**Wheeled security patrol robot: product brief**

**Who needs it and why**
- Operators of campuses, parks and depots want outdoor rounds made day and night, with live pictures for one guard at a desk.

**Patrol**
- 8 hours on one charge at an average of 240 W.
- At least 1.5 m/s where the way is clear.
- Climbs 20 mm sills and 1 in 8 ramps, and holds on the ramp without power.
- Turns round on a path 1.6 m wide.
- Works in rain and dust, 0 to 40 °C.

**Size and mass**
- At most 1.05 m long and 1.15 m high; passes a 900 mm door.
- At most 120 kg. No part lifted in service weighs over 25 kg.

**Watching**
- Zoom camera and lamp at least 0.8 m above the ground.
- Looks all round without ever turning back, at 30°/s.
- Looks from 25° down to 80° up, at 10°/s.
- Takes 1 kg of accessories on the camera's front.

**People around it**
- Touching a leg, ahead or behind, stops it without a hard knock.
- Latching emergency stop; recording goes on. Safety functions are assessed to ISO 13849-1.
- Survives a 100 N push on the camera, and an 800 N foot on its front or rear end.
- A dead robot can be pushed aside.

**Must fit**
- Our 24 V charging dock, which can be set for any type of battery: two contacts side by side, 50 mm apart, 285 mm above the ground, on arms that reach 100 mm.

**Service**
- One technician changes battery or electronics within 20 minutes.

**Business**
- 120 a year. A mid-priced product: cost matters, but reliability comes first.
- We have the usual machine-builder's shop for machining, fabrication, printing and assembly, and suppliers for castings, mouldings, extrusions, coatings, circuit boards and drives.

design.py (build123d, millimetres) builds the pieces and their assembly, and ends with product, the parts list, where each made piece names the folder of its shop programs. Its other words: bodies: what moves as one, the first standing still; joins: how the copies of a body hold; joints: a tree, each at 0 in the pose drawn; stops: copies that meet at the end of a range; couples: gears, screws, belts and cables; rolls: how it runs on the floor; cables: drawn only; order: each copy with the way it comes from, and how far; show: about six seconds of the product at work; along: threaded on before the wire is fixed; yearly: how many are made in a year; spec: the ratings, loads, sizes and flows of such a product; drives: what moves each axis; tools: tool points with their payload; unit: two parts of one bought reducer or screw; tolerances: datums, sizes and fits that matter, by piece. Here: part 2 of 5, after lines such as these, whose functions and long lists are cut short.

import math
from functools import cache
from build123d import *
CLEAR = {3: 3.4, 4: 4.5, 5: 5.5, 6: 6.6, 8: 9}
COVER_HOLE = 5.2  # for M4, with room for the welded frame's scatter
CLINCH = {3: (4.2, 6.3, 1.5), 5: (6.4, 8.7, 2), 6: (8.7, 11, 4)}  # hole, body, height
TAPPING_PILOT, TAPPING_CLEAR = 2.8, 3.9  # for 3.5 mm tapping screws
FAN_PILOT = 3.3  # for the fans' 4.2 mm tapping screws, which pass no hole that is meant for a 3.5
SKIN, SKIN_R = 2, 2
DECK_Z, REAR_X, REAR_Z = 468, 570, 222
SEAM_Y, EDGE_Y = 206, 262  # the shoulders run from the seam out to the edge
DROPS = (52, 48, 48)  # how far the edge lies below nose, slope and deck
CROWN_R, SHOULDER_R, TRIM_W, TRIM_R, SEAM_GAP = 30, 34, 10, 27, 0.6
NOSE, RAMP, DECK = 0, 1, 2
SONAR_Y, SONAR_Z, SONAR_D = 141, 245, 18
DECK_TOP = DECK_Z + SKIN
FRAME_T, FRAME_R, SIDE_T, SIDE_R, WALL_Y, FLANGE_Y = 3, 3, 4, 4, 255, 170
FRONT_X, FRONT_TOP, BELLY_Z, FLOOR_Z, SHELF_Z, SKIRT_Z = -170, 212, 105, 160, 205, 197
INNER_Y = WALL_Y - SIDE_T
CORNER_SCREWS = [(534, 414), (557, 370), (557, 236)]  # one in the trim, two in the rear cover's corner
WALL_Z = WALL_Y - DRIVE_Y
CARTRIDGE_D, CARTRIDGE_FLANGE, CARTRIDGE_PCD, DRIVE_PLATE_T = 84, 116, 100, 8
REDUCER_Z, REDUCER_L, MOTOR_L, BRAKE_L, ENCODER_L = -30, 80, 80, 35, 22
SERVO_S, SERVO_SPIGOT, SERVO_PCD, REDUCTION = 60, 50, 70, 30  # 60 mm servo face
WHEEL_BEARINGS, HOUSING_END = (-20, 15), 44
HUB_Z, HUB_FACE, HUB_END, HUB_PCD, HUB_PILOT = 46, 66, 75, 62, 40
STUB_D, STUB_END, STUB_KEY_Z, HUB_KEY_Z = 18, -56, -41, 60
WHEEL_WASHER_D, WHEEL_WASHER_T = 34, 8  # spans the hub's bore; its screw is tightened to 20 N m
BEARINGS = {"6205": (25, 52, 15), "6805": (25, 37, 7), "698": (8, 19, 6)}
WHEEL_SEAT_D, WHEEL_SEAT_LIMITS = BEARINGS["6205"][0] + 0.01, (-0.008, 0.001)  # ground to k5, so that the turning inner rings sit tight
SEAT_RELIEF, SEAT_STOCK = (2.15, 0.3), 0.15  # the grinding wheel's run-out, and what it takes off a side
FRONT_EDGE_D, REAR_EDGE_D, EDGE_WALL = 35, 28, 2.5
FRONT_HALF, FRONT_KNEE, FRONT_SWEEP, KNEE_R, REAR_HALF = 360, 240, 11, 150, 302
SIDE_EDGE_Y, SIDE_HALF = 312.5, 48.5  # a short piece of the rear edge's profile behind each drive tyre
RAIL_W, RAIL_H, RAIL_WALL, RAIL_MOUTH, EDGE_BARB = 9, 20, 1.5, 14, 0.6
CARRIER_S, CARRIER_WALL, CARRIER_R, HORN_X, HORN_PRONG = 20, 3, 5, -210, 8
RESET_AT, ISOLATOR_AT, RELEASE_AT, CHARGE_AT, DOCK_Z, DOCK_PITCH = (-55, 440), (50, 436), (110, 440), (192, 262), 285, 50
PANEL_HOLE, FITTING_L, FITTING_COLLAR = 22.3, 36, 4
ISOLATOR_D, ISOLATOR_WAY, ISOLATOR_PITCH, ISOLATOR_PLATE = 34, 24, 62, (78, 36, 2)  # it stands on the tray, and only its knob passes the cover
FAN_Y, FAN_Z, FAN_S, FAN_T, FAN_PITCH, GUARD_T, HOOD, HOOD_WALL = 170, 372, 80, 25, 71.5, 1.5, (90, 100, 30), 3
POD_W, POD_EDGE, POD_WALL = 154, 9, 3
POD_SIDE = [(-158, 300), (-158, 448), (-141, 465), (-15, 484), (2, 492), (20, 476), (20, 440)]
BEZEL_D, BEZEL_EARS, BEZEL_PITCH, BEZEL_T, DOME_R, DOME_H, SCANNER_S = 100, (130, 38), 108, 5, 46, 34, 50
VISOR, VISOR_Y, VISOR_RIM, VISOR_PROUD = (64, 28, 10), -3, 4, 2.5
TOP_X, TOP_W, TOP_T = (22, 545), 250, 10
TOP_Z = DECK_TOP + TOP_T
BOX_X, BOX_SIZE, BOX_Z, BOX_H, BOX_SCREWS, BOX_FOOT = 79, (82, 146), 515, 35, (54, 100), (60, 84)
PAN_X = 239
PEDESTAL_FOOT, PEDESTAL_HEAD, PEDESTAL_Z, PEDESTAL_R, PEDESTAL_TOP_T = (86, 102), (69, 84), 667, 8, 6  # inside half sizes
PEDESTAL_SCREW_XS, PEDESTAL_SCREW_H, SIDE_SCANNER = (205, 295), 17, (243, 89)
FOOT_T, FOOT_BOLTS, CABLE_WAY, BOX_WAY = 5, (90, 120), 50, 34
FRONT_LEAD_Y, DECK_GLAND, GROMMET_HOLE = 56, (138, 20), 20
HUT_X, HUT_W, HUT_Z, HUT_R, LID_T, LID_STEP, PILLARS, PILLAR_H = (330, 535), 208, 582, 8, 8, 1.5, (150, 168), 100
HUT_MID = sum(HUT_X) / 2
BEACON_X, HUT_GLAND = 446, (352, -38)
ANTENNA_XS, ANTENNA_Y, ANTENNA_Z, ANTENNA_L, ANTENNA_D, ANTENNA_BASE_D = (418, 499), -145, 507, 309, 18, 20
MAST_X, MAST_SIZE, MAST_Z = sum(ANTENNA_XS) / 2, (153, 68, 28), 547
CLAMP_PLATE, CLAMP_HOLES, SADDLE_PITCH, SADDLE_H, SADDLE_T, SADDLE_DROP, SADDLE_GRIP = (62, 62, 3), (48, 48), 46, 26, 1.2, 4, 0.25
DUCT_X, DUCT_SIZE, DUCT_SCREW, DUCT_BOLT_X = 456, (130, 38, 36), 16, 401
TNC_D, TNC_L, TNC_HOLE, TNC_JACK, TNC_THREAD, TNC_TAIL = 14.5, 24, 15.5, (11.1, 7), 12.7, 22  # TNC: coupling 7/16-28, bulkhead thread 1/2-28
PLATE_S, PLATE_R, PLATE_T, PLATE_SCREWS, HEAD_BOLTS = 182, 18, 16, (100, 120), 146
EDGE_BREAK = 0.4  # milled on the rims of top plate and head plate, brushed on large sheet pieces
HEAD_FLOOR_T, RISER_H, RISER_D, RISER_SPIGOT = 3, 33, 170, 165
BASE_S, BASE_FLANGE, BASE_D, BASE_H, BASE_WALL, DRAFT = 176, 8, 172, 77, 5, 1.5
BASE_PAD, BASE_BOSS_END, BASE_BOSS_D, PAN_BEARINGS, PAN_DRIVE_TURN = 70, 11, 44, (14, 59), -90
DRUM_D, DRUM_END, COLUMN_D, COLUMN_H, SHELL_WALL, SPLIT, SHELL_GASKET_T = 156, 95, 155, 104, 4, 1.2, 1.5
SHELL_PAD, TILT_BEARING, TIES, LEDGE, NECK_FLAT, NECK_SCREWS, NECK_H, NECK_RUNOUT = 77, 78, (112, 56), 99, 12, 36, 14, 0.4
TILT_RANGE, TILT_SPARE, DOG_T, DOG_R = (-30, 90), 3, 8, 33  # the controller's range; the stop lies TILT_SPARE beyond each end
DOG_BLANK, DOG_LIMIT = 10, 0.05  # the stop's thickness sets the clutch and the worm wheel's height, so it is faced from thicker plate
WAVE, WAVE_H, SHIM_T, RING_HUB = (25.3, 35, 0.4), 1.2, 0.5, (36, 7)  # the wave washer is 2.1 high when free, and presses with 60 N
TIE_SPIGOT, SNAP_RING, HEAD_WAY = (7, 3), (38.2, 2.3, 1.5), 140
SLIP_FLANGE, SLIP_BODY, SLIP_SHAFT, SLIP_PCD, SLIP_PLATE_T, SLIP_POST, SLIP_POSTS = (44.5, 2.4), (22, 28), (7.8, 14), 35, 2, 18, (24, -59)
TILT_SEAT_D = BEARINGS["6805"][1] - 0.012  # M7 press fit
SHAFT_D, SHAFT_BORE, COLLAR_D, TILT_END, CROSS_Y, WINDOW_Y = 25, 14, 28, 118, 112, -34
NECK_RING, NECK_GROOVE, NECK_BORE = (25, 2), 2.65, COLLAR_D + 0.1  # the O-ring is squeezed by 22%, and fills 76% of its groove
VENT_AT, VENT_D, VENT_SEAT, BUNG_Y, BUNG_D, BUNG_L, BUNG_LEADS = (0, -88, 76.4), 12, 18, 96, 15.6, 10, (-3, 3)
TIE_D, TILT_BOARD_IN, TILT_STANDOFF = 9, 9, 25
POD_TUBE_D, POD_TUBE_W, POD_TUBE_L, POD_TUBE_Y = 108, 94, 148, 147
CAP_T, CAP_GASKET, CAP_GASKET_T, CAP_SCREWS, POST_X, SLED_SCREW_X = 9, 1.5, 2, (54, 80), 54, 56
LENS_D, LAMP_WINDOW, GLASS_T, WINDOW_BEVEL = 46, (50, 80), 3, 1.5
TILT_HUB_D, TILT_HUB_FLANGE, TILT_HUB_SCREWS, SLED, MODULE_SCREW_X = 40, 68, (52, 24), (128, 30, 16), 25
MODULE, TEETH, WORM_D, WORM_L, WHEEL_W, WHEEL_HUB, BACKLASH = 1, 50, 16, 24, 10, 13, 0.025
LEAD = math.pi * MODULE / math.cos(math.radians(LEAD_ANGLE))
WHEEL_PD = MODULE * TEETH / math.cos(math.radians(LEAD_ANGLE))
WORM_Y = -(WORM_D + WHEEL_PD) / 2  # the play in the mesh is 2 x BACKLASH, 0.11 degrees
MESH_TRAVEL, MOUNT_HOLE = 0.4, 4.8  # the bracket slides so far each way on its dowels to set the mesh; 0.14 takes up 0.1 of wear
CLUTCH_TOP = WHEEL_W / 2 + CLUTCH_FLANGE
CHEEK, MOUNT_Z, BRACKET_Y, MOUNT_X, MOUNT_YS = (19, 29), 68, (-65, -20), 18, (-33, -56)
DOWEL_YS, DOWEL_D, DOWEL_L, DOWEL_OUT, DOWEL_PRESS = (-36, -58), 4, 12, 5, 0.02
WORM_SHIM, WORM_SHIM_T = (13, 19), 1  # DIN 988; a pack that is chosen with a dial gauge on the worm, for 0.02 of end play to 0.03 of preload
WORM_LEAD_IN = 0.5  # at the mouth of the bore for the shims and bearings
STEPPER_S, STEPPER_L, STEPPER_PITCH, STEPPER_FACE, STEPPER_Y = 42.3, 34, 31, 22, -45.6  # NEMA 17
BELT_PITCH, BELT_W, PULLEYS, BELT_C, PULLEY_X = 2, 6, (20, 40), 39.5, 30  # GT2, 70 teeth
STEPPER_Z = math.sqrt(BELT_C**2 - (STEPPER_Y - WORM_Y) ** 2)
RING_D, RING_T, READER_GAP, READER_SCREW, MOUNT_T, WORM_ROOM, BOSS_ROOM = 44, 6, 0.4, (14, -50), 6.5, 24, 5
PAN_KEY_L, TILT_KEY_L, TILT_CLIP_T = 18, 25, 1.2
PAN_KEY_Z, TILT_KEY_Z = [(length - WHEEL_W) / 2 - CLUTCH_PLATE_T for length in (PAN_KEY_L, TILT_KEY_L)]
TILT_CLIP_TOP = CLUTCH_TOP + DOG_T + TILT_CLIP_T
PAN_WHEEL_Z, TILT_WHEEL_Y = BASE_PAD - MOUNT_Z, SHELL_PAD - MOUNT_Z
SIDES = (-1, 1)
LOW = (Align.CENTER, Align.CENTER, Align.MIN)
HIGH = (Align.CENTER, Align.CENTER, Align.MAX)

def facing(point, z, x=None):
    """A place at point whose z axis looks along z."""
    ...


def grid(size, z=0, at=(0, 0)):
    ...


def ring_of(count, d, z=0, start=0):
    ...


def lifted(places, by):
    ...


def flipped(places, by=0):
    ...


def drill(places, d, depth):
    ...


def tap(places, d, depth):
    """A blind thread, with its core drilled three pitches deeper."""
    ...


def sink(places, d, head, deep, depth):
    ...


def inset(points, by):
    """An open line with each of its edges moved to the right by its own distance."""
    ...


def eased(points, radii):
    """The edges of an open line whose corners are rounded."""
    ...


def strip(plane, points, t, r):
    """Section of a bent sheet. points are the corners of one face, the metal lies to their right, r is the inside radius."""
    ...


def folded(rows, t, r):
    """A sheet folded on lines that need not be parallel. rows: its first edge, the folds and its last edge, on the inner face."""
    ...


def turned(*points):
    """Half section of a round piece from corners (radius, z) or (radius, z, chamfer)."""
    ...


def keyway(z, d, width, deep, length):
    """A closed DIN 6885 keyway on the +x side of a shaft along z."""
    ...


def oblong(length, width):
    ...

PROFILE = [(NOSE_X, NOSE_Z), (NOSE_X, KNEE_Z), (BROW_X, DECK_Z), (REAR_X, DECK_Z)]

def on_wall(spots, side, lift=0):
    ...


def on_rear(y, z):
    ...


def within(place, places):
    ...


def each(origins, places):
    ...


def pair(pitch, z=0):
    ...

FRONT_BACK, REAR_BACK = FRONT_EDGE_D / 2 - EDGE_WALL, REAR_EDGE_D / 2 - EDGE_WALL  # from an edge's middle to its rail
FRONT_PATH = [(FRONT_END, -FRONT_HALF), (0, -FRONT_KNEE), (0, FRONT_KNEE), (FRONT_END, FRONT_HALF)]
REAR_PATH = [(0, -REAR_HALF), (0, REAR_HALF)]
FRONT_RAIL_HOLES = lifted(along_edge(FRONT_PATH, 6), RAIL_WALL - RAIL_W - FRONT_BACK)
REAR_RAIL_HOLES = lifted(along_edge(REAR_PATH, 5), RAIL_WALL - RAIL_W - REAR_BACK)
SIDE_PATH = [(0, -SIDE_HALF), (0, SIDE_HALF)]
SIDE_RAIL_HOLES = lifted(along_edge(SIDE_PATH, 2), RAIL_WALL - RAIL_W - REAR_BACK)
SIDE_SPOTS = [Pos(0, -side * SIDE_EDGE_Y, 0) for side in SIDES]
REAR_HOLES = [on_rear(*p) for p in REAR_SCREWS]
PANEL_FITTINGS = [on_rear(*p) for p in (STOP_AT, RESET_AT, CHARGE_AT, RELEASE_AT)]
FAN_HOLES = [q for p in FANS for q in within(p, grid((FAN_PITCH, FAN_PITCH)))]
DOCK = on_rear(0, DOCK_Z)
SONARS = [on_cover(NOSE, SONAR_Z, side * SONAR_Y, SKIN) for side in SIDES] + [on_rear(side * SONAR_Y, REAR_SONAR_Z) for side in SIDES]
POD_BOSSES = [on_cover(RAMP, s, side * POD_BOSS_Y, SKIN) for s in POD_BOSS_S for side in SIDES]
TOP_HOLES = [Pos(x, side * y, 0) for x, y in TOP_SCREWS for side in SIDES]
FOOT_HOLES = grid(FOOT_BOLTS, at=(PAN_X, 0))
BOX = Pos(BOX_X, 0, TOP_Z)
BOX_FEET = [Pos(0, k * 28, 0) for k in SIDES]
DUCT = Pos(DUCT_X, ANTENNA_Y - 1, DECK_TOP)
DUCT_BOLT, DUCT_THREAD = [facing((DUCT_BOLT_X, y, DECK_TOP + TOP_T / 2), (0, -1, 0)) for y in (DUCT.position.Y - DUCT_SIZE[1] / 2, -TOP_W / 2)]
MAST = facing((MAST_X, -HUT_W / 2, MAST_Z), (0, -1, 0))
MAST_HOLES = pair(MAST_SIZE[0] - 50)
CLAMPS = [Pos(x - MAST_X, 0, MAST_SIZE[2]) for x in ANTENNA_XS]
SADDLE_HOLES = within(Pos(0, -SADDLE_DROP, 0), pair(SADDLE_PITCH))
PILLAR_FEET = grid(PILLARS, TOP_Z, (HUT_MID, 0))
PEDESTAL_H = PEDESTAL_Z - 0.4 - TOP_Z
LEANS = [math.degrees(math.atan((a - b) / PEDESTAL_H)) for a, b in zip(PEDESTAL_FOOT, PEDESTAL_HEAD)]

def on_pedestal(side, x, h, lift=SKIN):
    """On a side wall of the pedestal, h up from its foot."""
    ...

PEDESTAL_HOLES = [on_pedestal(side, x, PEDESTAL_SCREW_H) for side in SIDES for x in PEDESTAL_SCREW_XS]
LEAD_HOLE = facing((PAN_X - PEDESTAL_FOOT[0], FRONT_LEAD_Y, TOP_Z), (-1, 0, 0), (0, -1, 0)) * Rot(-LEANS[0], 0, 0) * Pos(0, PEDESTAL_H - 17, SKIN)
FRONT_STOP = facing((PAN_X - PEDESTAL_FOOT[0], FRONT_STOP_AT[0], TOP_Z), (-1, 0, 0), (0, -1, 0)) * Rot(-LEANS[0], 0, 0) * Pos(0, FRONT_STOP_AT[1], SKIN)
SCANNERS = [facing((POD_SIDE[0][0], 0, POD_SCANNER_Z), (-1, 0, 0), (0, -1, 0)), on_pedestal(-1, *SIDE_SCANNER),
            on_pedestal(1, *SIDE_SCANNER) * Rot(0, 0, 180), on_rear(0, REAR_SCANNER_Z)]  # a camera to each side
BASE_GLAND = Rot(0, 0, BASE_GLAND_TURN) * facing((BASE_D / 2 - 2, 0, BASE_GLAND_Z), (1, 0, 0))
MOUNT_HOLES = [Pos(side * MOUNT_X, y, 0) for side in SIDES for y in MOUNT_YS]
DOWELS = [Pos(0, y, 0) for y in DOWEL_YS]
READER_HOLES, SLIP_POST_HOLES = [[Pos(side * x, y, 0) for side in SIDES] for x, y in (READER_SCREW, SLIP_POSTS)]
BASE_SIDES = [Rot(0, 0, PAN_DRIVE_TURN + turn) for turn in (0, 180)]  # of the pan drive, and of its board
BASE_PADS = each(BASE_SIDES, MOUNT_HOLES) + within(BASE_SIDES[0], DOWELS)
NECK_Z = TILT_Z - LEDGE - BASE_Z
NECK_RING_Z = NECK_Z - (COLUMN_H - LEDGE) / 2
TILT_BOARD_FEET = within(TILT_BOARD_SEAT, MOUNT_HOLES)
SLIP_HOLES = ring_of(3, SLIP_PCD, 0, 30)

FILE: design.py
def make_shoulder_trim():
    line = inset(PROFILE, DROPS)
    low = line[3][1] - TRIM_W
    with BuildPart() as trim:
        extrude(strip(Plane.XZ, line, TRIM_W, TRIM_R), amount=SKIN / 2, both=True)
        with BuildSketch(Plane.XZ):  # gusset at the rear corner
            Polygon((REAR_X - 42, low), (REAR_X - 18, low - 18), (REAR_X, low - 18), (REAR_X, low), align=None)
        extrude(amount=SKIN / 2, both=True)
        drill(on_wall(CORNER_SCREWS[:1], 1, SKIN / 2 - WALL_Y), CLEAR[4], SKIN)
    return trim.part


def seat_scanner(place):
    """The window for a camera's body in a sheet, and the holes for its bezel's clinch nuts."""
    drill(within(place, pair(BEZEL_PITCH)), CLINCH[3][0], SKIN)
    with Locations(place):
        Box(SCANNER_S + 0.6, SCANNER_S + 0.6, 3 * SKIN, mode=Mode.SUBTRACT)


def make_rear_cover():
    y, low, top, edge = EDGE_Y - 4, SHELF_Z + 1, DECK_Z - SEAM_GAP, DECK_Z - DROPS[DECK]
    with BuildPart() as cover:
        with BuildSketch(Plane.YZ.offset(REAR_X)):
            right = [(INNER_Y, low), (INNER_Y, REAR_Z), (y, REAR_Z), (y, edge + 2), (SEAM_Y, top)]
            Polygon(*right, *[(-a, b) for a, b in right[::-1]], align=None)
            with Locations(*[(side * FAN_Y, FAN_Z) for side in SIDES]):  # fan grilles
                for k in range(-3, 4):
                    with Locations((0, 10 * k)):
                        SlotOverall(2 * round(math.sqrt(37**2 - (10 * k) ** 2)), 5.5, mode=Mode.SUBTRACT)
        extrude(amount=-SKIN)
        for side in SIDES:  # the corners wrap round the side panels
            line = [(REAR_X - 18, side * (EDGE_Y + SKIN)), (REAR_X, side * (EDGE_Y + SKIN)), (REAR_X, side * (y - 5))]
            extrude(strip(Plane.XY.offset(REAR_Z), line[::side], SKIN, SKIN_R), amount=edge - TRIM_W - 19 - REAR_Z)
        drill(REAR_HOLES, COVER_HOLE, SKIN)
        drill(FAN_HOLES + within(DOCK, pair(2 * DOCK_PITCH + 10)), CLEAR[4], SKIN)
        drill(PANEL_FITTINGS, PANEL_HOLE, SKIN)
        drill([on_rear(*ISOLATOR_AT)], ISOLATOR_WAY, SKIN)
        drill(SONARS[2:], SONAR_D + 0.4, SKIN)
        drill([p for side in SIDES for p in on_wall(CORNER_SCREWS[1:], side, EDGE_Y + SKIN - WALL_Y)], CLEAR[4], SKIN)
        seat_scanner(SCANNERS[3])
        drill(within(DOCK, pair(DOCK_PITCH)), 14, SKIN)
    return cover.part


def make_fan_hood():
    """Open only downward, so that rain can't reach the fan."""
    (width, height, deep), top = HOOD, FAN_S / 2 + 5
    with BuildPart() as hood:
        with BuildSketch():
            with Locations((0, top)):
                RectangleRounded(width, height, 2, align=(Align.CENTER, Align.MAX))
        extrude(amount=deep)
        chamfer(hood.edges().group_by(Axis.Z)[-1], 1.2)
        with BuildSketch():
            with Locations((0, top - HOOD_WALL)):
                Rectangle(width - 2 * HOOD_WALL, height, align=(Align.CENTER, Align.MAX))
            with GridLocations(FAN_PITCH + 4, FAN_PITCH + 4, 2, 2):
                RectangleRounded(14, 14, 3, mode=Mode.SUBTRACT)
        extrude(amount=deep - HOOD_WALL, mode=Mode.SUBTRACT)
        drill(flipped(grid((FAN_PITCH, FAN_PITCH))), FAN_PILOT, 12)
    return hood.part


def pod_form(wall):
    """The pod's outside, or the room in it; its upper edges are chamfered."""
    half = POD_W / 2 - wall
    full, cut = inset(POD_SIDE, [wall] * 6), inset(POD_SIDE, [wall, *[wall + POD_EDGE] * 3, wall + 2, wall])
    rows = [(-half, cut), (POD_EDGE - half, full), (half - POD_EDGE, full), (half, cut)]
    return Solid.make_loft([Wire.make_polygon([(x, y, z) for x, z in line]) for y, line in rows], ruled=True)


def make_nose_pod():
    skin = inset(PROFILE, [-SKIN] * 3)
    with BuildPart() as pod:
        add(pod_form(0))
        add(pod_form(POD_WALL), mode=Mode.SUBTRACT)
        with Locations(*POD_BOSSES):
            Box(12, 12, 14, align=LOW)
        with Locations(*within(SCANNERS[0], pair(BEZEL_PITCH))):
            Cylinder(5, 7, align=HIGH)
        under = Face(Wire([*eased(skin, [CROWN_R + SKIN] * 2), Edge.make_line(skin[-1], skin[0])]))
        extrude(Plane.XZ * under, amount=POD_W, both=True, mode=Mode.SUBTRACT)
        drill(flipped(POD_BOSSES), TAPPING_PILOT, 12.5)
        drill(within(SCANNERS[0], pair(BEZEL_PITCH)), 4, 7)  # for M3 heat-set inserts
        with Locations(SCANNERS[0]):
            Box(SCANNER_S + 0.6, SCANNER_S + 0.6, 2 * POD_WALL + 1, mode=Mode.SUBTRACT)
    return pod.part


def make_scanner_bezel():
    with BuildPart() as bezel:
        with BuildSketch():  # the raised rim of the window
            with Locations((0, VISOR_Y)):
                RectangleRounded(VISOR[0] + 2 * VISOR_RIM, VISOR[1] + 2 * VISOR_RIM, VISOR[2] + VISOR_RIM)
        extrude(amount=DOME_H + VISOR_RIM)
        with Locations(Pos(0, 0, DOME_H - DOME_R) * Rot(0, 90, 0)):
            Sphere(DOME_R + VISOR_PROUD, mode=Mode.INTERSECT)
            Sphere(DOME_R)
        split(bisect_by=Plane.XY)
        with BuildSketch():
            Circle(BEZEL_D / 2)
            RectangleRounded(*BEZEL_EARS, 7)
        extrude(amount=BEZEL_T)
        chamfer(bezel.faces().filter_by(Plane.XY).sort_by(Axis.Z)[-1].outer_wire().edges(), 1.5)
        with Locations(Pos(0, 0, DOME_H - DOME_R) * Rot(0, 90, 0)):
            Sphere(DOME_R - 2.5, mode=Mode.SUBTRACT)
        with BuildSketch():  # the window
            with Locations((0, VISOR_Y)):
                RectangleRounded(*VISOR)
        extrude(amount=DOME_H + VISOR_RIM, mode=Mode.SUBTRACT)
        sink(pair(BEZEL_PITCH, BEZEL_T), 3, 6.4, 1.5, BEZEL_T)
    return bezel.part


def make_top_plate(broken=True):
    with BuildPart() as plate:
        with BuildSketch():
            with Locations((sum(TOP_X) / 2, 0)):
                RectangleRounded(TOP_X[1] - TOP_X[0], TOP_W, 15)
            with Locations((HUT_MID - 12, 0)):  # cable ways
                RectangleRounded(140, 146, 15, mode=Mode.SUBTRACT)
            with Locations((PAN_X, 0)):
                RectangleRounded(64, 170, 15, mode=Mode.SUBTRACT)
        extrude(amount=TOP_T)
        if broken:
            chamfer(plate.faces().sort_by(Axis.Z)[-1].outer_wire().edges(), EDGE_BREAK)
        drill(lifted(TOP_HOLES, TOP_T), CLEAR[5] + 2, TOP_T)
        drill(lifted(FOOT_HOLES, TOP_T), CLEAR[6] + 1, TOP_T)
        drill([Pos(BOX_X, 0, TOP_T)], BOX_WAY, TOP_T)
        drill([Pos(*DECK_GLAND, TOP_T)], 16, TOP_T)  # M16 x 1.5 gland
        drill(within(Pos(0, 0, TOP_T - TOP_Z), within(BOX, BOX_FEET) + PILLAR_FEET), 4, TOP_T)
        tap([Pos(0, 0, -DECK_TOP) * DUCT_THREAD], 4, 12)
    return plate.part


def pedestal_half(side):
    """One side wall with most of the front or of the back; the front seam lies behind the head's data lead."""
    (a, b), (c, d), seam = PEDESTAL_FOOT, PEDESTAL_HEAD, side * FRONT_LEAD_Y
    rows = [((PAN_X + sx * a, low, TOP_Z), (PAN_X + sx * c, high, TOP_Z + PEDESTAL_H)) for sx, low, high in ((side, -seam, -seam), (side, side * b, side * d), (-side, side * b, side * d), (-side, seam, seam))]
    with BuildPart() as wall:
        add(folded(rows, SKIN, PEDESTAL_R))
        drill([on_pedestal(side, x, PEDESTAL_SCREW_H) for x in PEDESTAL_SCREW_XS], CLEAR[5], SKIN)
        drill([LEAD_HOLE], GROMMET_HOLE, SKIN)
        if side < 0:
            drill([FRONT_STOP], PANEL_HOLE, SKIN)
        seat_scanner(SCANNERS[1 if side < 0 else 2])
    return wall.part


def make_left_pedestal():
    return pedestal_half(-1)


def make_right_pedestal():
    return pedestal_half(1)


def make_pedestal_top():
    with BuildPart() as top:
        with BuildSketch():
            RectangleRounded(*[2 * (v + SKIN) for v in PEDESTAL_HEAD], 6)
            Circle(CABLE_WAY / 2 + 10, mode=Mode.SUBTRACT)
        extrude(amount=PEDESTAL_TOP_T)
        drill(grid(PLATE_SCREWS, PEDESTAL_TOP_T), 6, PEDESTAL_TOP_T)
    return top.part


def make_pedestal_foot():
    y, h = PEDESTAL_FOOT[1], 30
    lean = h * math.tan(math.radians(LEANS[1]))
    with BuildPart() as foot:
        extrude(strip(Plane.YZ.offset(PAN_X + 4), [(y - lean, TOP_Z + h), (y, TOP_Z), (-y, TOP_Z), (lean - y, TOP_Z + h)], FOOT_T, 1.5 * FOOT_T), amount=66, both=True)
        drill(lifted(PEDESTAL_HOLES, -SKIN), 5, FOOT_T)
        drill(lifted(FOOT_HOLES, TOP_Z + FOOT_T), CLEAR[6], FOOT_T)
        drill([Pos(PAN_X, 0, TOP_Z + FOOT_T)], CABLE_WAY, FOOT_T)
    return foot.part


def make_right_rear_housing():
    (a, b), y = HUT_X, HUT_W / 2
    with BuildPart() as housing:
        extrude(strip(Plane.XY.offset(TOP_Z), [(a, 0), (a, y), (b, y), (b, 0)], SKIN, HUT_R), amount=HUT_Z - TOP_Z)
    return housing.part


def make_left_rear_housing():
    with BuildPart() as housing:
        add(make_right_rear_housing())
        mirror(about=Plane.XZ, mode=Mode.REPLACE)
        drill(within(MAST, MAST_HOLES), CLEAR[5], SKIN)
    return housing.part


def make_rear_lid():
    length = HUT_X[1] - HUT_X[0]
    with BuildPart() as lid:
        with BuildSketch():
            RectangleRounded(length, HUT_W, HUT_R + SKIN)
        extrude(amount=LID_T)
        chamfer(lid.edges().group_by(Axis.Z)[-1], 4)
        with BuildSketch():  # step that locates it; it stays clear of the pillars, so that the screws clamp the housing
            RectangleRounded(length - 2 * SKIN - 1, HUT_W - 2 * SKIN - 1, HUT_R)
        extrude(amount=-LID_STEP)
        drill(grid(PILLARS, LID_T) + within(Pos(BEACON_X - HUT_MID, 0, LID_T), pair(36)), CLEAR[4], LID_T + LID_STEP)
        drill([Pos(BEACON_X - HUT_MID, 0, LID_T)], 9, LID_T + LID_STEP)
        drill([Pos(HUT_GLAND[0] - HUT_MID, HUT_GLAND[1], LID_T)], 16, LID_T + LID_STEP)  # M16 x 1.5 gland
    return lid.part


def make_antenna_bracket():
    with BuildPart() as bracket:
        with BuildSketch():
            RectangleRounded(*MAST_SIZE[:2], 8)
        extrude(amount=MAST_SIZE[2])
        with BuildSketch():  # pocket
            RectangleRounded(MAST_SIZE[0] - 70, MAST_SIZE[1] - 16, 8)
        extrude(amount=MAST_SIZE[2] - 13, mode=Mode.SUBTRACT)
        tap(flipped(MAST_HOLES), 5, 10)
        tap([q for p in CLAMPS for q in within(p, grid(CLAMP_HOLES) + SADDLE_HOLES)], 4, 8)
    return bracket.part


def make_clamp_plate():
    with BuildPart() as plate:
        with BuildSketch():
            RectangleRounded(*CLAMP_PLATE[:2], 5)
        extrude(amount=CLAMP_PLATE[2])
        drill(lifted(grid(CLAMP_HOLES) + SADDLE_HOLES, CLAMP_PLATE[2]), CLEAR[4], CLAMP_PLATE[2])
    return plate.part


def make_cable_duct():
    length, width, height = DUCT_SIZE
    with BuildPart() as duct:
        with BuildSketch():
            RectangleRounded(length, width, 6)
        extrude(amount=height)
        chamfer(duct.edges().group_by(Axis.Z)[-1], 1.2)
        with Locations((DUCT_BOLT_X - DUCT_X, 0, 0)):  # pad that lies against the top plate
            Box(8, -TOP_W / 2 - DUCT.position.Y, height, align=(Align.CENTER, Align.MIN, Align.MIN))
        with BuildSketch():
            with Locations((6, 0)):
                RectangleRounded(length - 18, width - 6, 3)
            with Locations(*pair(2 * DUCT_SCREW)):
                Circle(5, mode=Mode.SUBTRACT)
        extrude(amount=height - 3, mode=Mode.SUBTRACT)
        drill(flipped(pair(2 * DUCT_SCREW)), TAPPING_PILOT, 14)
        drill([Pos(x - DUCT_X, 1, height) for x in ANTENNA_XS], TNC_HOLE, 3)
        drill([DUCT.inverse() * DUCT_BOLT], CLEAR[4], width + 2)
        with Locations((length / 2, 0, 0)):  # drain, level with the deck
            Box(8, 8, 3, align=LOW, mode=Mode.SUBTRACT)
    return duct.part


def make_deck_box_foot():
    h = BOX_Z - TOP_Z
    with BuildPart() as foot:
        with BuildSketch():
            RectangleRounded(*BOX_FOOT, 20)
        extrude(amount=h)
        with BuildSketch(Plane.XY.offset(h)):
            RectangleRounded(BOX_SIZE[0] - 5.6, BOX_SIZE[1] - 5.6, 9.2)
        extrude(amount=9)
        sink(lifted(BOX_FEET, h + 9), 4, 8.4, 11, h + 9)
        drill([Pos(0, 0, h + 9)], 13, h + 9)
        drill(grid(BOX_SCREWS, h + 9), TAPPING_PILOT, 9)
    return foot.part


def make_deck_box():
    with BuildPart() as box:
        with BuildSketch():
            RectangleRounded(*BOX_SIZE, 12)
        extrude(amount=BOX_H)
        chamfer(box.edges().group_by(Axis.Z)[-1], 1.5)
        with BuildSketch():
            RectangleRounded(BOX_SIZE[0] - 5, BOX_SIZE[1] - 5, 9.5)
        extrude(amount=BOX_H - 3, mode=Mode.SUBTRACT)
        with Locations(*grid(BOX_SCREWS, 9)):
            Cylinder(5.5, BOX_H - 10, align=LOW)
        with Locations(*grid(BOX_SCREWS, BOX_H)):
            CounterBoreHole(TAPPING_CLEAR / 2, 3.6, 3, BOX_H)
    return box.part


# ================================================================ Bumpers
RAIL_HALF = [(RAIL_W, RAIL_H / 2), (0, RAIL_H / 2), (0, RAIL_MOUTH / 2), (RAIL_WALL, RAIL_MOUTH / 2), (RAIL_WALL, RAIL_H / 2 - RAIL_WALL), (RAIL_W - RAIL_WALL, RAIL_H / 2 - RAIL_WALL)]
RAIL_SECTION = [*RAIL_HALF, *[(u, -v) for u, v in RAIL_HALF[::-1]]]


def along_path(section, path):
    """Sweeps a section, whose x points toward the robot and y up."""
    line = Wire(eased(path, [KNEE_R] * 2))
    sweep(Plane(line @ 0, (line % 0).cross(Vector(0, 0, 1)), -(line % 0)) * section, path=line)


def carrier(path, back, holes):
    with BuildSketch() as section:
        with Locations((back + RAIL_W + CARRIER_S / 2, 0)):
            RectangleRounded(CARRIER_S, CARRIER_S, CARRIER_R)
            RectangleRounded(CARRIER_S - 2 * CARRIER_WALL, CARRIER_S - 2 * CARRIER_WALL, CARRIER_R - CARRIER_WALL, mode=Mode.SUBTRACT)
    with BuildPart() as tube:
        along_path(section.sketch, path)
        drill(lifted(holes, -RAIL_WALL), 4, CARRIER_WALL)
    return tube.part


def make_front_bumper():
    return carrier(FRONT_PATH, FRONT_BACK, FRONT_RAIL_HOLES)


def make_rear_bumper():
    return carrier(REAR_PATH, REAR_BACK, REAR_RAIL_HOLES)


def make_side_bumper():
    """One tube under the floor carries the short edges behind both tyres."""
    end = SIDE_EDGE_Y + SIDE_HALF
    return carrier([(0, -end), (0, end)], REAR_BACK, each(SIDE_SPOTS, SIDE_RAIL_HOLES))


def edge_rail(path, back, holes):
    with BuildSketch() as section:
        Polygon(*[(back + u, v) for u, v in RAIL_SECTION], align=None)
    with BuildPart() as rail:
        along_path(section.sketch, path)
        drill(holes, CLEAR[4], RAIL_WALL)
    return rail.part


def make_front_rail():
    return edge_rail(FRONT_PATH, FRONT_BACK, FRONT_RAIL_HOLES)


def make_rear_rail():
    return edge_rail(REAR_PATH, REAR_BACK, REAR_RAIL_HOLES)


def make_side_rail():
    return edge_rail(SIDE_PATH, REAR_BACK, SIDE_RAIL_HOLES)


def make_safety_edge(path, d):
    """A hollow bulb on a barbed foot; the contact strip inside is left out"""
    back, neck, barb = d / 2 - EDGE_WALL, RAIL_MOUTH / 2 - 0.1, RAIL_MOUTH / 2 + EDGE_BARB
    foot = [(back + 4.8, neck - 1), (back + RAIL_WALL, barb), (back + RAIL_WALL, neck), (0, neck)]
    with BuildSketch() as section:
        Circle(d / 2)
        with Locations((back, 0)):
            Rectangle(d, d, align=(Align.MIN, Align.CENTER), mode=Mode.SUBTRACT)
        Polygon(*foot, *[(u, -v) for u, v in foot[::-1]], align=None)
        Circle(back, mode=Mode.SUBTRACT)
    with BuildPart() as edge:
        along_path(section.sketch, path)
    return edge.part


def make_edge_plug(d):
    r = d / 2 - EDGE_WALL
    return round_part((0, -6), (r, -6, 1), (r, 0), (d / 2, 0), (d / 2, 3, 1.5), (0, 3))

# ================================================================ Wheel cartridge
# The shaft is pressed into its bearings. The other seats are drawn at their nominal size: bores H7, shafts h6 under hub and reducer.
def make_wheel_housing():
    seat, width = BEARINGS["6205"][1] / 2, BEARINGS["6205"][2]
    clip, body, flange = WHEEL_BEARINGS[1] + width, CARTRIDGE_D / 2, CARTRIDGE_FLANGE / 2
    with BuildPart() as housing:
        revolve(turned((SERVO_SPIGOT / 2, REDUCER_Z, 0.5), (body, REDUCER_Z, 1), (body, WALL_Z), (flange, WALL_Z, 0.5), (flange, WALL_Z + 10, 1), (33, WALL_Z + 10), (33, HOUSING_END, 1),
                       (seat, HOUSING_END, 1), (seat, clip + 2.15), (27.5, clip + 2.15), (27.5, clip), (seat, clip), (seat, WHEEL_BEARINGS[0]),  # DIN 472 groove
                       (23, WHEEL_BEARINGS[0]), (23, REDUCER_Z + 4), (SERVO_SPIGOT / 2, REDUCER_Z + 4)))
        drill(ring_of(6, CARTRIDGE_PCD, WALL_Z + 10), CLEAR[6], 10)
        tap(flipped(ring_of(4, SERVO_PCD, REDUCER_Z)), 5, 12)
    return housing.part


def make_wheel_shaft(stock=0):
    r, stub, (inner, outer) = BEARINGS["6205"][0] / 2, STUB_D / 2, WHEEL_BEARINGS
    collar = outer + BEARINGS["6205"][2]
    seat, relief, neck = WHEEL_SEAT_D / 2 + stock, collar - SEAT_RELIEF[0], r - SEAT_RELIEF[1]
    with BuildPart() as shaft:
        revolve(turned((0, STUB_END), (stub, STUB_END, 1), (stub, inner - 5), (seat, inner - 5, 1 + stock), (seat, inner - 1.3), (11.95, inner - 1.3), (11.95, inner), (seat, inner),  # DIN 471 groove
                       (seat, relief), (neck, relief), (neck, collar),
                       (15.5, collar), (15.5, collar + 3), (17.5, collar + 3, 0.5), (17.5, HUB_Z, 1), (r, HUB_Z), (r, HUB_END - 1, 1), (0, HUB_END - 1)))
        keyway(STUB_KEY_Z, STUB_D, 6, 3.5, 25)
        keyway(HUB_KEY_Z, 2 * r, 8, 4, 20)
        tap([Pos(0, 0, HUB_END - 1)], 8, 18)
    return shaft.part


def make_wheel_hub():
    r = BEARINGS["6205"][0] / 2
    with BuildPart() as hub:
        revolve(turned((r, HUB_Z, 0.5), (22, HUB_Z, 1), (22, HUB_FACE - 10), (41, HUB_FACE - 10, 0.5), (41, HUB_FACE, 0.5), (HUB_PILOT / 2 - 0.03, HUB_FACE), (HUB_PILOT / 2 - 0.03, HUB_END, 1), (r, HUB_END, 0.5)))
        with Locations((0, 0, HUB_Z)):  # DIN 6885 keyway
            Box(r + 3.3, 8, HUB_END - HUB_Z, align=(Align.MIN, Align.CENTER, Align.MIN), mode=Mode.SUBTRACT)
        drill(ring_of(6, HUB_PCD, HUB_FACE), CLEAR[8], 10)
    return hub.part


def sleeve(bore, d, length):
    with BuildPart() as part:
        revolve(turned((bore / 2, 0, 0.3), (d / 2, 0, 0.3), (d / 2, length, 0.3), (bore / 2, length, 0.3)))
    return part.part


WHEEL_GAP = WHEEL_BEARINGS[1] - WHEEL_BEARINGS[0] - BEARINGS["6205"][2]


def make_wheel_inner_spacer():
    return sleeve(25.1, 31, WHEEL_GAP)


def make_wheel_outer_spacer():
    return sleeve(46, 51.9, WHEEL_GAP)


def make_wheel_washer():
    with BuildPart() as washer:
        Cylinder(WHEEL_WASHER_D / 2, WHEEL_WASHER_T, align=LOW)
        Hole(CLEAR[8] / 2)
    return washer.part


# ================================================================ Head
# Seats are drawn at their nominal size: bores H7, shafts h6. The keys are 6 wide, to spare the hollow shafts' walls.
def make_head_plate():
    with BuildPart() as plate:
        with BuildSketch():
            RectangleRounded(PLATE_S, PLATE_S, PLATE_R)
            Circle(CABLE_WAY / 2 + 10, mode=Mode.SUBTRACT)
        extrude(amount=PLATE_T)
        chamfer(plate.edges().filter_by(Axis.Z, reverse=True), EDGE_BREAK)
        drill(grid((HEAD_BOLTS, HEAD_BOLTS), PLATE_T), 8, PLATE_T)
        sink(grid(PLATE_SCREWS, PLATE_T), 6, 11, 7, PLATE_T)
    return plate.part


def make_head_floor():
    with BuildPart() as floor:
        with BuildSketch():
            RectangleRounded(PLATE_S - 3, PLATE_S - 3, PLATE_R - 1.5)
        extrude(amount=HEAD_FLOOR_T)
        drill(grid((HEAD_BOLTS, HEAD_BOLTS), HEAD_FLOOR_T), CLEAR[8], HEAD_FLOOR_T)
        drill([Pos(0, 0, HEAD_FLOOR_T)], HEAD_WAY, HEAD_FLOOR_T)  # for the slip ring
    return floor.part


def make_head_riser():
    r, spigot = RISER_D / 2, RISER_SPIGOT / 2 - 0.1
    with BuildPart() as riser:
        revolve(turned((78, 0, 0.5), (r, 0, 0.5), (r, RISER_H, 0.3), (spigot, RISER_H), (spigot, RISER_H + 3, 0.8), (78, RISER_H + 3, 0.5)))
    return riser.part


def make_head_spacer():
    return sleeve(8.5, 14, RISER_H)


def drafted(r, length):
    return r - length * math.tan(math.radians(DRAFT))


def head_base_casting(stock=0):
    """The base as cast; stock is left under the flange, the boss and the pads."""
    r, room = BASE_D / 2 + 0.5, BASE_H - BASE_WALL
    with BuildPart() as base:
        with Locations((0, 0, BASE_FLANGE)):
            Cone(r, drafted(r, BASE_H - BASE_FLANGE), BASE_H - BASE_FLANGE, align=LOW)
        fillet(base.edges().group_by(Axis.Z)[-1], 5)
        with BuildSketch(Plane.XY.offset(BASE_FLANGE)):
            RectangleRounded(BASE_S, BASE_S, 15)
        extrude(amount=-BASE_FLANGE - stock, taper=-DRAFT)
        inner, boss = r - BASE_WALL - 1, BASE_BOSS_D / 2
        with BuildSketch(Plane.XZ) as hollow:
            end = BASE_BOSS_END - stock
            Polygon((0, -stock), (drafted(inner, -stock), -stock), (drafted(inner, room), room), (drafted(boss, BASE_BOSS_END - room), room), (drafted(boss, stock), end), (0, end), align=None)
            fillet(hollow.vertices().group_by(Axis.Y)[-1], 3)
        revolve(mode=Mode.SUBTRACT)
        with Locations(*lifted(BASE_PADS, BASE_PAD - stock)):  # pads for the worm bracket and the board
            Cone(7, 8.5, room - BASE_PAD + stock + 1, align=LOW)
    return base.part


def make_head_base():
    seat, clip = BEARINGS["6805"][1] / 2, PAN_BEARINGS[1] + BEARINGS["6805"][2]
    with BuildPart() as base:
        add(head_base_casting())
        revolve(turned((0, 0), (16.5, 0), (16.5, PAN_BEARINGS[0]), (seat, PAN_BEARINGS[0]), (seat, clip), (SNAP_RING[0] / 2, clip), (SNAP_RING[0] / 2, clip + 1.6), (seat, clip + 1.6),  # SB 37 groove
                       (seat, BASE_H - 7.5), (20, BASE_H - 7.5), (20, BASE_H - 0.5), (20.5, BASE_H), (0, BASE_H)), mode=Mode.SUBTRACT)
        drill(flipped([Pos(0, 0, 0)]), RISER_SPIGOT, 3.5)
        drill(grid((HEAD_BOLTS, HEAD_BOLTS), BASE_FLANGE), CLEAR[8], BASE_FLANGE)
        sink(each(BASE_SIDES, lifted(MOUNT_HOLES, BASE_H)), 4, 8.5, 2.5, BASE_H - BASE_PAD)
        drill(within(BASE_SIDES[0], lifted(MOUNT_HOLES, BASE_H)), MOUNT_HOLE, BASE_H - BASE_PAD)
        drill(within(BASE_SIDES[0], lifted(DOWELS, BASE_H)), DOWEL_D - DOWEL_PRESS, BASE_H - BASE_PAD)
        drill(lifted([BASE_GLAND], 3), 24, 3)
        drill([BASE_GLAND], 16, 9)  # M16 x 1.5 panel socket
    return base.part


def shell_form(wall, start):
    """Drum and column of one head shell from z = start, or the room in them."""
    r, end, floor = DRUM_D / 2 - wall, DRUM_END - 1.25 * wall, COLUMN_H - 1.4 * wall
    with BuildPart() as form:
        with Locations((0, 0, start)):
            Cone(drafted(r, start * 0.7), drafted(r, end * 0.7), end - start, align=LOW, rotation=(0, 0, 90))
        fillet(form.edges().group_by(Axis.Z)[-1], 3 if wall else 5)
        with BuildPart(mode=Mode.PRIVATE) as column:
            with Locations(Rot(90, 0, 0) * Rot(0, 0, -90)):
                Cylinder(COLUMN_D / 2 - wall - 0.5, floor + 5, align=LOW)
            split(bisect_by=Plane.XY.offset(start))
            split(bisect_by=Plane((0, -floor, 0), z_dir=(0, 1, -math.tan(math.radians(1.1)))))
        add(column.part)
    return form.part


def head_shell_casting(stock=0):
    """One shell as cast: y up, z along the tilt axis; stock is left on the joint face and the pads."""
    start, pad = SPLIT / 2 - stock, SHELL_PAD - stock
    with BuildPart() as room:
        add(shell_form(SHELL_WALL, start - 1))
        with Locations((0, 0, pad)):
            Cone(23, 23.6, DRUM_END - pad, align=LOW, mode=Mode.SUBTRACT)
        with Locations(*lifted(MOUNT_HOLES + DOWELS + TILT_BOARD_FEET, pad), *grid(TIES, pad)):
            Cone(5.5, 6.2, DRUM_END - pad, align=LOW, mode=Mode.SUBTRACT)
        with BuildSketch(Plane.XY.offset(NECK_FLAT - stock)):  # ribs that the spindle is screwed to
            with Locations(*within(Pos(0, -LEDGE, 0), pair(NECK_SCREWS))):
                RectangleRounded(11, 26, 4)
        extrude(amount=COLUMN_D / 2, taper=-1.1, mode=Mode.SUBTRACT)
    with BuildPart() as shell:
        add(shell_form(0, start))
        add(room.part, mode=Mode.SUBTRACT)
    return shell.part


def ream(places, d, depth):
    drill(places, d, depth + 0.5)
    drill(places, round(d - 0.2, 1), depth + 1.5)


@cache
def make_cover_shell():
    """Holds only a bearing and its seal, and so goes on last, over the finished wiring."""
    seat, end = TILT_SEAT_D / 2, TILT_BEARING + BEARINGS["6805"][2]
    with BuildPart() as shell:
        add(head_shell_casting())
        revolve(turned((0, SHELL_PAD), (seat + 0.5, SHELL_PAD), (seat, SHELL_PAD + 0.5), (seat, end), (16.5, end), (16.5, DRUM_END - 7.5), (20, DRUM_END - 7.5), (20, DRUM_END - 0.5), (20.5, DRUM_END), (0, DRUM_END)), mode=Mode.SUBTRACT)
        sink(grid(TIES, DRUM_END), 4, 8.5, 5, DRUM_END - SHELL_PAD)
        ream(flipped(grid(TIES), SHELL_PAD), *TIE_SPIGOT)  # in one set-up with the bearing's seat
        with BuildSketch():  # ledge for the spindle's head
            with Locations((0, 10 - LEDGE)):
                RectangleRounded(68, 20, 4)
        extrude(amount=NECK_FLAT, mode=Mode.SUBTRACT)
        drill([facing((0, -COLUMN_H, 0), (0, -1, 0))], NECK_BORE, 7)  # half of the bore that closes on the spindle's O-ring
    return shell.part


def make_head_shell():
    """The same casting, drilled further for drive, board, vent and spindle."""
    with BuildPart() as shell:
        add(make_cover_shell())
        with Locations(*lifted(MOUNT_HOLES, DRUM_END)):
            CounterBoreHole(MOUNT_HOLE / 2, 4.25, 5, DRUM_END - SHELL_PAD)
        ream(flipped(DOWELS, SHELL_PAD), DOWEL_D - DOWEL_PRESS, DOWEL_L - DOWEL_OUT)
        tap(flipped(TILT_BOARD_FEET, SHELL_PAD), 4, 10)
        with Locations(Pos(*VENT_AT) * Pos(0, 0, 2)):  # M12 x 1
            CounterBoreHole(VENT_D / 2, VENT_SEAT / 2, 2, 8)
        tap(flipped(within(Pos(0, NECK_H / 2 - LEDGE, NECK_FLAT), pair(NECK_SCREWS))), 5, 13)
    return shell.part


def shell_outline(wall):
    with BuildSketch(mode=Mode.PRIVATE) as outline:
        Circle(DRUM_D / 2 - 0.3 - wall)
        Rectangle(DRUM_D - 0.6 - 2 * wall, COLUMN_H - 1.2 * wall, align=(Align.CENTER, Align.MAX))
    return outline.sketch


def make_shell_gasket():
    """Self-adhesive, and placed by four eyes on the ties. Its two ends press on the spindle and its O-ring."""
    with BuildPart() as gasket:
        with BuildSketch():
            with GridLocations(TIES[0] + 16, TIES[1], 2, 2):  # eyes
                SlotOverall(32, 16)
            add(shell_outline(SHELL_WALL), mode=Mode.INTERSECT)
            add(shell_outline(0.2) - shell_outline(SHELL_WALL))
            with GridLocations(*TIES, 2, 2):
                Circle(TIE_D / 2, mode=Mode.SUBTRACT)
            with Locations((0, -COLUMN_H)):
                Rectangle(COLLAR_D - 0.4, 20, mode=Mode.SUBTRACT)
        extrude(amount=SHELL_GASKET_T / 2, both=True)
    return gasket.part


def make_shell_tie():  # its spigots hold the two shells' bearings in line
    spigot, end = TIE_SPIGOT[0] / 2 - 0.01, SHELL_PAD + TIE_SPIGOT[1]
    upper = [(TIE_D / 2, SHELL_PAD, 0.3), (spigot, SHELL_PAD), (spigot, end, 0.4), (0, end)]
    with BuildPart() as tie:
        revolve(turned(*upper, *[(r, -z, *more) for r, z, *more in upper[::-1]]))
        tap([Pos(0, 0, end), *flipped([Pos(0, 0, -end)])], 4, 12)
    return tie.part


NUT_Z = PAN_WHEEL_Z - WHEEL_HUB - RING_T
SPINDLE_END = NUT_Z - 9
NECK_HOLES = [facing((side * NECK_SCREWS / 2, -NECK_FLAT, NECK_Z + NECK_H / 2), (0, -1, 0)) for side in SIDES]


def make_pan_spindle():
    r, bore, collar, top = SHAFT_D / 2, SHAFT_BORE / 2, PAN_BEARINGS[1] + BEARINGS["6805"][2], NECK_Z + NECK_H
    low, high = NECK_RING_Z - NECK_GROOVE / 2, NECK_RING_Z + NECK_GROOVE / 2
    groove = [(COLLAR_D / 2, low), (NECK_RING[0] / 2, low), (NECK_RING[0] / 2, high), (COLLAR_D / 2, high)]
    with BuildPart() as spindle:  # M25 x 1.5 at its foot for the KM5 locknut, which sets the clutch
        revolve(turned((bore, SPINDLE_END, 0.5), (r, SPINDLE_END, 1), (r, NUT_Z), (11.3, NUT_Z), (11.3, NUT_Z + 2.65), (r, NUT_Z + 2.65), (r, collar), (COLLAR_D / 2, collar, 0.4),
                       *groove, (COLLAR_D / 2, NECK_Z), (27.5, NECK_Z, 0.5), (27.5, top, 0.5), (bore, top, 1)))
        with Locations(*[(0, side * (NECK_FLAT + 10), NECK_Z - NECK_RUNOUT) for side in SIDES]):
            Box(60, 20, NECK_H + NECK_RUNOUT, align=LOW, mode=Mode.SUBTRACT)
        sink(NECK_HOLES, 5, 9.5, 5.5, 2 * NECK_FLAT)
        keyway(PAN_WHEEL_Z + PAN_KEY_Z, SHAFT_D, 6, 3.5, PAN_KEY_L)
    return spindle.part


def make_tilt_shaft():
    r, bore, collar, ring = SHAFT_D / 2, SHAFT_BORE / 2, COLLAR_D / 2, TILT_WHEEL_Y - WHEEL_HUB - RING_T - RING_HUB[1]
    clip = TILT_WHEEL_Y + TILT_CLIP_TOP
    groove = [(r, clip - 1.3), (11.95, clip - 1.3), (11.95, clip), (r, clip)]  # DIN 471; the circlip holds the clutch's spring pressed
    with BuildPart() as shaft:
        revolve(turned((bore, -TILT_END, 1), (r, -TILT_END, 1), (r, -TILT_BEARING), (collar, -TILT_BEARING, 0.3), (collar, ring, 0.3), (r, ring), *groove, (r, TILT_END, 1), (bore, TILT_END, 1)))
        keyway(TILT_WHEEL_Y + TILT_KEY_Z, SHAFT_D, 6, 3.5, TILT_KEY_L)
        extrude(Plane((0, 0, WINDOW_Y), (0, 0, 1), (1, 0, 0)) * oblong(30, 12), amount=collar + 1, mode=Mode.SUBTRACT)  # the leads go in here
        drill([facing((r, 0, side * CROSS_Y), (1, 0, 0)) for side in SIDES], 5, SHAFT_D)
    return shaft.part


PAN_GAP = PAN_BEARINGS[1] - PAN_BEARINGS[0] - BEARINGS["6805"][2]


def make_pan_inner_spacer():
    return sleeve(25.1, COLLAR_D, PAN_GAP)


def make_pan_outer_spacer():
    return sleeve(33.5, 36.9, PAN_GAP)


def make_pan_wheel_spacer():
    return sleeve(25.1, COLLAR_D, PAN_BEARINGS[0] - PAN_WHEEL_Z - CLUTCH_TOP)


def make_tilt_spacer():
    return sleeve(25.1, COLLAR_D, TILT_BEARING - TILT_WHEEL_Y - TILT_CLIP_TOP - WAVE_H - 2 * SHIM_T)


DOG_HUB, DOG_TURN = -BRACKET_Y[1], 90 - sum(TILT_RANGE) / 2
DOG_SET = Rot(0, 0, DOG_TURN) * facing((-DOG_HUB, 0, DOG_T / 2), (-1, 0, 0))


def make_tilt_stop(faced=True):
    """Keyed beside the worm wheel. Beyond each end of the range one of its straight edges lands on a cheek of the worm bracket."""
    land = 180 - (TILT_RANGE[1] - TILT_RANGE[0]) / 2 - TILT_SPARE
    tip = land - math.degrees(math.acos(DOG_HUB / DOG_R))
    polar = lambda r, angle: Vector(r, 0).rotate(Axis.Z, DOG_TURN + angle)
    with BuildPart() as stop:
        with BuildSketch(Plane.XY.offset(0 if faced else (DOG_T - DOG_BLANK) / 2)):
            with BuildLine():
                ThreePointArc(*[polar(DOG_R, a) for a in (-tip, 0, tip)])
                ThreePointArc(*[polar(DOG_HUB, a) for a in (land, 180, -land)])
                for side in SIDES:
                    Line(polar(DOG_R, side * tip), polar(DOG_HUB, side * land))
            make_face()
            Circle(SHAFT_D / 2 + 0.1, mode=Mode.SUBTRACT)
            Rectangle(SHAFT_D / 2 + 2.8, 6.2, align=(Align.MIN, Align.CENTER), mode=Mode.SUBTRACT)
        extrude(amount=DOG_T if faced else DOG_BLANK)
        if faced:
            drill([DOG_SET], 3, DOG_HUB - SHAFT_D / 2 + 1)  # set screw
    return stop.part


def make_slip_ring_plate():
    """Hangs from the worm bracket, so that the slip ring is fitted and wired with the head on the bench."""
    (x, y), r = SLIP_POSTS, SLIP_FLANGE[0] / 2 + 1
    with BuildPart() as plate:
        with BuildSketch() as blank:
            Polygon((-x - 6, y - 5), (x + 6, y - 5), (r, 0), (-r, 0), align=None)
            fillet(blank.vertices().group_by(Axis.Y)[0], 4)
            Circle(r)
            Circle(SLIP_SHAFT[0] / 2 + 2, mode=Mode.SUBTRACT)
        extrude(amount=SLIP_PLATE_T)
        drill(lifted(SLIP_POST_HOLES, SLIP_PLATE_T), CLEAR[3], SLIP_PLATE_T)
        drill(lifted(SLIP_HOLES, SLIP_PLATE_T), 3, SLIP_PLATE_T)
    return plate.part


TUBE_IN = POD_TUBE_Y - POD_TUBE_W / 2
CROSS_HOLES = [facing((side * (TILT_HUB_D / 2 - 1), 0, CROSS_Y), (side, 0, 0)) for side in SIDES]


def make_tilt_hub():
    r, hub, flange = SHAFT_D / 2, TILT_HUB_D / 2 - 0.05, TILT_HUB_FLANGE / 2
    with BuildPart() as part:
        revolve(turned((r, TUBE_IN - 4, 0.5), (flange, TUBE_IN - 4, 0.3), (flange, TUBE_IN, 0.3), (hub, TUBE_IN), (hub, TILT_END + 1, 0.8), (r, TILT_END + 1, 0.5)))
        with Locations(*flipped(grid(TILT_HUB_SCREWS, TUBE_IN - 4))):
            CounterSinkHole(CLEAR[4] / 2, 4.5, 4, 90)
        sink(lifted(CROSS_HOLES, 2), 5, 9.5, 2, 10)
    return part.part


def tube_outline(wall=0, flat=0):
    """Round, with a flat on each side."""
    with BuildSketch(mode=Mode.PRIVATE) as outline:
        Circle(POD_TUBE_D / 2 - wall)
        Rectangle(POD_TUBE_W - 2 * flat, POD_TUBE_D + 1, mode=Mode.INTERSECT)
        fillet(outline.vertices(), 10 - wall)
    return outline.sketch


def tube_section():
    with BuildSketch(mode=Mode.PRIVATE) as room:
        add(tube_outline(4, 6))
        with GridLocations(*CAP_SCREWS, 2, 2):  # ribs for the cap screws
            Circle(5, mode=Mode.SUBTRACT)
        fillet([v for v in room.vertices() if abs(math.hypot(abs(v.X) - CAP_SCREWS[0] / 2, abs(v.Y) - CAP_SCREWS[1] / 2) - 5) < 0.01 and math.hypot(v.X, v.Y) > POD_TUBE_D / 2 - 4.01], 2)
    with BuildSketch(mode=Mode.PRIVATE) as section:
        add(tube_outline())
        add(room.sketch, mode=Mode.SUBTRACT)
    return section.sketch


TUBE_ENDS = [facing((way * POD_TUBE_L / 2, 0, 0), (way, 0, 0), (0, 0, 1)) for way in SIDES]
POSTS = [facing((side * POST_X, POD_TUBE_D / 2, 0), (0, 1, 0)) for side in SIDES]


def make_camera_housing():
    """x along the sight line, y up, z outward along the tilt axis."""
    with BuildPart() as tube:
        extrude(Plane(TUBE_ENDS[1]) * tube_section(), amount=-POD_TUBE_L)
        drill(flipped([Pos(0, 0, -POD_TUBE_W / 2)]), TILT_HUB_D, 6)
        drill(flipped(grid(TILT_HUB_SCREWS, -POD_TUBE_W / 2)), 4, 6)
        with Locations(*pair(2 * SLED_SCREW_X, POD_TUBE_W / 2)):
            CounterSinkHole(CLEAR[4] / 2, 4.5, 6, 90)
        drill(POSTS, 4, 5)
        tap([q for p in TUBE_ENDS for q in within(p, grid(CAP_SCREWS))], 3, 9)
    return tube.part


def make_cap_gasket():
    with BuildPart() as gasket:
        extrude(tube_section(), amount=CAP_GASKET_T)
        drill(grid(CAP_SCREWS, 2 * CAP_GASKET), CLEAR[3], 2 * CAP_GASKET)
    return gasket.part


def cap_blank():
    with BuildPart() as cap:
        extrude(tube_outline(), amount=CAP_T)
        chamfer(cap.edges().group_by(Axis.Z)[-1], 1.5)
        sink(grid(CAP_SCREWS, CAP_T), 3, 6.2, 3.2, CAP_T)
    return cap.part


def make_rear_cap():
    with BuildPart() as cap:
        add(cap_blank())
        with BuildSketch():  # pocket
            SlotOverall(88, 62, rotation=90)
        extrude(amount=CAP_T - 3, mode=Mode.SUBTRACT)
    return cap.part


def window_rim(cap):
    return cap.faces().sort_by(Axis.Z)[-1].inner_wires().sort_by(SortBy.LENGTH)[-1].edges()


def make_camera_cap():
    with BuildPart() as cap:
        add(cap_blank())
        with Locations(*flipped([Pos(0, 0, 0)])):
            CounterBoreHole(LENS_D / 2, LENS_D / 2 + 4.1, CAP_T - 3, CAP_T)
        chamfer(window_rim(cap), WINDOW_BEVEL)
    return cap.part


def make_lamp_cap():
    with BuildPart() as cap:
        add(cap_blank())
        for more, depth in ((0, CAP_T), (7.2, CAP_T - 3)):
            with BuildSketch():
                SlotOverall(LAMP_WINDOW[1] + more, LAMP_WINDOW[0] + more, rotation=90)
            extrude(amount=depth, mode=Mode.SUBTRACT)
        chamfer(window_rim(cap), WINDOW_BEVEL)
    return cap.part


def make_lamp_window():
    with BuildPart() as window:
        with BuildSketch():
            SlotOverall(LAMP_WINDOW[1] + 6.8, LAMP_WINDOW[0] + 6.8, rotation=90)
        extrude(amount=GLASS_T)
    return window.part


def make_sled():
    with BuildPart() as sled:
        Box(*SLED, align=HIGH)
        tap(pair(2 * SLED_SCREW_X), 4, 10)
        sink(pair(2 * MODULE_SCREW_X), 4, 8.5, 5, SLED[2])
    return sled.part


# ================================================================ Worm drive
def make_worm_bracket():
    (near, far), (outer, inner), seat = CHEEK, BRACKET_Y, BEARINGS["698"]
    top, motor = MOUNT_Z - MOUNT_T, facing((far, STEPPER_Y, STEPPER_Z), (1, 0, 0))
    with BuildPart() as bracket:
        with BuildSketch(Plane.XZ.offset(-inner)):
            Polygon((-far, -WHEEL_HUB), (far, -WHEEL_HUB), (far, MOUNT_Z), (-far, MOUNT_Z), (-far, top), (STEPPER_FACE, top), (STEPPER_FACE, WHEEL_HUB), (-far, WHEEL_HUB), align=None)
        extrude(amount=inner - outer)
        with Locations((0, inner, 0)):  # room for worm and wheel
            Box(2 * near, 2 * WORM_ROOM, 2 * WHEEL_HUB, mode=Mode.SUBTRACT)
        with Locations((0, inner, MOUNT_Z)):  # room for the bearing boss
            Box(2 * near, 2 * BOSS_ROOM, 20, mode=Mode.SUBTRACT)
        with Locations(facing((far, WORM_Y, 0), (1, 0, 0))):
            CounterBoreHole(3, seat[1] / 2, far + near + seat[2] + WORM_SHIM_T, 2 * far)
            Cone(seat[1] / 2, seat[1] / 2 + WORM_LEAD_IN, WORM_LEAD_IN, align=HIGH, mode=Mode.SUBTRACT)
        with Locations(facing((near + seat[2] - 0.1, WORM_Y, 0), (1, 0, 0))):  # DIN 472 groove
            Cylinder(10, 1.1, align=LOW, mode=Mode.SUBTRACT)
        drill([motor], 23, far - STEPPER_FACE)
        drill(within(motor, grid((STEPPER_PITCH, STEPPER_PITCH))), 3.8, far - STEPPER_FACE)  # play to tension the belt
        drill(lifted(MOUNT_HOLES, MOUNT_Z), 4, MOUNT_T)
        with BuildSketch(Plane.XY.offset(top)):  # the dowels keep the worm square while it is set into mesh
            with Locations(*DOWELS):
                SlotCenterToCenter(2 * MESH_TRAVEL, DOWEL_D + 0.03, rotation=90)
        extrude(amount=MOUNT_T, mode=Mode.SUBTRACT)
        tap(flipped(READER_HOLES + SLIP_POST_HOLES, -WHEEL_HUB), 3, 7)
    return bracket.part


WORM_SECTION = [(0, -CHEEK[0] - 6), (4, -CHEEK[0] - 6, 0.5), (4, -CHEEK[0]), (5.6, -CHEEK[0]), (5.6, -WORM_L / 2), (WORM_D / 2 + MODULE, -WORM_L / 2, 1.5),
                (WORM_D / 2 + MODULE, WORM_L / 2, 1.5), (5.6, WORM_L / 2), (5.6, CHEEK[0]), (4, CHEEK[0]), (4, PULLEY_X + 16, 0.5), (0, PULLEY_X + 16)]
WORM_ROOT = WORM_D / 2 - 1.25 * MODULE
WORM_TIP = LEAD / 2 + BACKLASH - 2.5 * MODULE * math.tan(math.radians(20))  # width of the groove's floor
WORM_FLAT = (PULLEY_X + 3.5, 8, 3.5)  # middle, length, height


def make_worm():
    top = WORM_TIP / 2 + 2.5 * MODULE * math.tan(math.radians(20))
    groove = turned((WORM_ROOT, -WORM_TIP / 2), (WORM_ROOT + 2.5, -top), (WORM_ROOT + 2.5, top), (WORM_ROOT, WORM_TIP / 2))
    turn = Solid.sweep(groove, Wire([Edge.make_helix(LEAD, LEAD, WORM_ROOT)]), is_frenet=True)
    with BuildPart() as worm:
        revolve(turned(*WORM_SECTION))
        for k in range(-5, 5):
            add(turn.moved(Pos(0, 0, (k + 0.5) * LEAD)), mode=Mode.SUBTRACT)
        with Locations((WORM_FLAT[2] + 1, 0, WORM_FLAT[0])):
            Box(2, 8, WORM_FLAT[1], mode=Mode.SUBTRACT)
    return worm.part


def tooth_gap(z):
    """The gap on +x that the worm's thread sweeps out of the wheel, z off the wheel's middle."""
    pitch, slope, screw = WORM_D / 2, math.tan(math.radians(20)), LEAD / (2 * math.pi)
    deepest, flanks = math.sqrt((pitch + 1.25 * MODULE) ** 2 - z**2), []
    for side in SIDES:
        flank = []
        for reach in [deepest - k * MODULE for k in (0.2, 1.3, 2.9)]:  # from the worm's axis
            r = math.hypot(reach, z)
            thread = screw * math.atan2(z, reach) + side * (LEAD / 4 + BACKLASH / 2 - (r - pitch) * slope)
            contact = (reach - pitch) / (screw * z / r**2 + side * slope * reach / r)
            angle = math.atan2(contact, -WORM_Y - reach) - (contact - thread) / (WHEEL_PD / 2)
            radii = [-WORM_Y - deepest] * (not flank) + [math.hypot(contact, WORM_Y + reach)]
            flank += [(radius * math.cos(angle), radius * math.sin(angle), z) for radius in radii]
        flanks.append(flank)
    a, b = flanks
    root = [Edge.make_line(p, q) for p, q in ((b[1], b[0]), (b[0], a[0]), (a[0], a[1]))]
    return Wire([Edge.make_three_point_arc(*a[1:]), Edge.make_line(a[3], b[3]), Edge.make_three_point_arc(*b[:0:-1]), *root])
